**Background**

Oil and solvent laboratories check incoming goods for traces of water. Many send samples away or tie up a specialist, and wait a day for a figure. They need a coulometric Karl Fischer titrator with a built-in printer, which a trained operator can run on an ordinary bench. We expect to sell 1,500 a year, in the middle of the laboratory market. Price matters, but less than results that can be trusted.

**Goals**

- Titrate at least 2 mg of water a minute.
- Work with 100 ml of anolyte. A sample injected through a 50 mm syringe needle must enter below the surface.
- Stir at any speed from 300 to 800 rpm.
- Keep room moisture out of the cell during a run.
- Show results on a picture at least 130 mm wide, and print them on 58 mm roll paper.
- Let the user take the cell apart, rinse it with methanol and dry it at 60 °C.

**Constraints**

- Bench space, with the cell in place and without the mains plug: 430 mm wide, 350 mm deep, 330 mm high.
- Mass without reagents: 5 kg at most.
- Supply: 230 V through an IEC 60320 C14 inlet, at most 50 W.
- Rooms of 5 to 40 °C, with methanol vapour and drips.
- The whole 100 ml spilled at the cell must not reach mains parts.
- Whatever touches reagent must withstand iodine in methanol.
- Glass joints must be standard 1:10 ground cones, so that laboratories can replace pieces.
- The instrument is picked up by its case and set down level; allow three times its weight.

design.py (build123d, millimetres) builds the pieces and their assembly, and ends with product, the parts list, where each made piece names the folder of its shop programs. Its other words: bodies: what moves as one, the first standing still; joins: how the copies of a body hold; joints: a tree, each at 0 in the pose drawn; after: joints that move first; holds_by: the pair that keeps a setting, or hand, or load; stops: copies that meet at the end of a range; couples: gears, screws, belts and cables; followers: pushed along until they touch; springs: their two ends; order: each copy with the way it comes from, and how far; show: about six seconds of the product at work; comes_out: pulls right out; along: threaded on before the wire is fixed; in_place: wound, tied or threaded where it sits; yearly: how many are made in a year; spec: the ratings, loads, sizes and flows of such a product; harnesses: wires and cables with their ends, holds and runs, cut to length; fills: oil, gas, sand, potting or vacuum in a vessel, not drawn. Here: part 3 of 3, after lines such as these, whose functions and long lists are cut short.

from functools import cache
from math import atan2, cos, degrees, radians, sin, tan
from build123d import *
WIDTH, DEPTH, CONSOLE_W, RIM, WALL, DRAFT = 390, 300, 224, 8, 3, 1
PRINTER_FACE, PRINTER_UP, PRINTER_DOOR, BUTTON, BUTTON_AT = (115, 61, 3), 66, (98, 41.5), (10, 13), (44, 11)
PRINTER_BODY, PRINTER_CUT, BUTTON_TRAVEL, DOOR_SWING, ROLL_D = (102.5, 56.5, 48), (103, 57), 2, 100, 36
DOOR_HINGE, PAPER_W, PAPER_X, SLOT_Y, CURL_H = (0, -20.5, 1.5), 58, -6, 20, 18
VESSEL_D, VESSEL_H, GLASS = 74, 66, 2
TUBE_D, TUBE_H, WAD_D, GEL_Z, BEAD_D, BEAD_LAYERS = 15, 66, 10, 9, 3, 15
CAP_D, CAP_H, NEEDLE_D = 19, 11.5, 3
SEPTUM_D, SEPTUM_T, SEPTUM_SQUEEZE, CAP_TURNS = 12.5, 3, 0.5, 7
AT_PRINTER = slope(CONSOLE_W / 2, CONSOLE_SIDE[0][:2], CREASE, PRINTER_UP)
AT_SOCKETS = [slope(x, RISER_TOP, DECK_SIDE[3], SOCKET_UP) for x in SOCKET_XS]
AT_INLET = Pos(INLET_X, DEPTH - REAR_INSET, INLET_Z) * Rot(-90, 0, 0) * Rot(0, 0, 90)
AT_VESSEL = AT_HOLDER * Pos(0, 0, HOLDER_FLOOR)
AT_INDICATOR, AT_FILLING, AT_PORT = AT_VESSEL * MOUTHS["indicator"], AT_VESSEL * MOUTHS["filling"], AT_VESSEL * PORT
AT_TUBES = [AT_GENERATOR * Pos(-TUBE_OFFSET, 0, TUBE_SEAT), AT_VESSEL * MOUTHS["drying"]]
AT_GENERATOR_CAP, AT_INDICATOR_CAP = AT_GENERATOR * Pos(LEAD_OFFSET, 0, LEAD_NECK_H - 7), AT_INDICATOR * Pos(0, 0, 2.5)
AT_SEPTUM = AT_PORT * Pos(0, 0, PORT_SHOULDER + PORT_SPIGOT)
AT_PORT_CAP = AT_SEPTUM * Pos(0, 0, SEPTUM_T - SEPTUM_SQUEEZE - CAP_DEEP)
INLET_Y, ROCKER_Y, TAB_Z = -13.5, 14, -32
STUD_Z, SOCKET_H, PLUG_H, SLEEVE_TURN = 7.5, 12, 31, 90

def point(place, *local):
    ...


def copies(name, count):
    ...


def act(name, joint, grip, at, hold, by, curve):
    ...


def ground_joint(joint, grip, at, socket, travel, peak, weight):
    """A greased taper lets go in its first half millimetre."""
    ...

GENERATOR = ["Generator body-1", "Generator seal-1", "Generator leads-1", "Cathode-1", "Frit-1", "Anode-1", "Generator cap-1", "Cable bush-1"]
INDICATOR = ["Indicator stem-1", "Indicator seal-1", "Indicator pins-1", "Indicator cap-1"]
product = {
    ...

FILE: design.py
    "spec": {
        "size": [WIDTH, DEPTH, 295], "grams": 4250, "volts": 230, "watts": 40, "ip": 20, "range_c": [5, 40], "meets": ["methanol", "ethanol", "water"],
        "mates": [["Vessel-1", "NS 14/20 socket"], ["Indicator stem-1", "NS 14/20 cone"]],  # the others are the short joints NS 29/22, 19/17, 10/19 and 10/13
        "wetted": ["Vessel-1", *GENERATOR[:-2], *INDICATOR[:-1], "Stir bar-1", "Filling stopper-1", "Port plug-1", "Port O-ring-1", "Septum-1"],
        "acts": [
            ground_joint("filling stopper", "Filling stopper-1", point(AT_FILLING, 13, 0, 6.5), "Vessel-1", 20, 8, 0.1),
            ground_joint("cathode tube", "Drying tube-1", point(AT_TUBES[0], 0, 0, TUBE_H / 2), "Generator body-1", 22, 5, 0.15),
            ground_joint("anode stopper", "Tube stopper-2", point(AT_TUBES[1], 0, 0, TUBE_H + 10), "Drying tube-2", 15, 4, 0.02),
            act("screw cap", "port cap", "Port cap-1", point(AT_PORT_CAP, 0, 0, CAP_H / 2), "Vessel-1", [["Port cap-1", "Septum-1"]], [[0, 60], [90, 25], [180, 4], [1800, 3]]),
            {**act("key press", "rocker", "Rocker-1", point(AT_INLET, 7, ROCKER_Y, 4), "Shell-1",
                   [*copies("Rocker spring", 2), *[[f"Rocker plunger-{k}", f"Contact blade-{k}"] for k in (1, 2)]],
                   [[0, 0], [0.5, 5], [7, 4.4], [10, 0], [11, -0.8], [17.5, -1.8], [18, 3]]), "source": "worked"},
            {"act": "pierce septum", "mate": "syringe with 0.8 mm needle", "from": 0, "to": 55, "grip": "Septum-1", "at": point(AT_SEPTUM, 0, 0, SEPTUM_T), "hold": "Vessel-1",
             "by": ["needle cutting and rubbing in the septum"], "curve": [[0, 0], [2.5, 4], [4, 1.5], [55, 1.5]], "source": "estimated"},
            act("tear off printout", "printout", "Printout-1", point(AT_PRINTER, PAPER_X, 0, CURL_H), "Shell-1", ["paper tearing on the cutter"], [[0, 0], [2, 3], [8, 2], [10, 0.01], [60, 0.01]]),
            {**act("key press", "button", "Printer button-1", point(AT_PRINTER, *BUTTON_AT, PRINTER_FACE[2]), "Shell-1",
                   ["Bolt spring-1", ["Printer bolt-1", "Printer button-1"], ["Printer bolt-1", "Printer-1"]], [[0, 0], [0.05, 2.4], [BUTTON_TRAVEL, 4]]), "source": "worked"},
            act("open paper door", "door", "Printer door-1", point(AT_PRINTER, -42, SLOT_Y - 1, PRINTER_FACE[2] / 2), "Shell-1", [], [[15, 0.1], [DOOR_SWING, 0]]),
            act("unlock plug", "indicator sleeve", "Plug sleeve-2", point(AT_SOCKETS[1], 0, 0, 10), "Shell-1", ["the plug's own bayonet spring"], [[0, 0], [8, 120], [20, 50], [SLEEVE_TURN, 10]]),
            {**ground_joint("indicator", "Indicator stem-1", point(AT_INDICATOR_CAP, 0, 0, 15), "Vessel-1", 80, 6, 0.15), "grip": "Indicator cap-1"},
            act("lift", "cell", "Vessel-1", point(AT_VESSEL, 0, 0, VESSEL_H - 12), "Shell-1", [], [[0, 3.5], [12, 3.5]]),
        ]},
    "show": [{"light": True, "seconds": 0.5}, {"move": {"filling stopper": 20}, "seconds": 0.6}, {"move": {"filling stopper": 0}, "seconds": 0.6},
             {"move": {"stirrer": 1440}, "seconds": 3.3, "steady": True}, {"move": {"printout": 40}, "seconds": 1}],
}
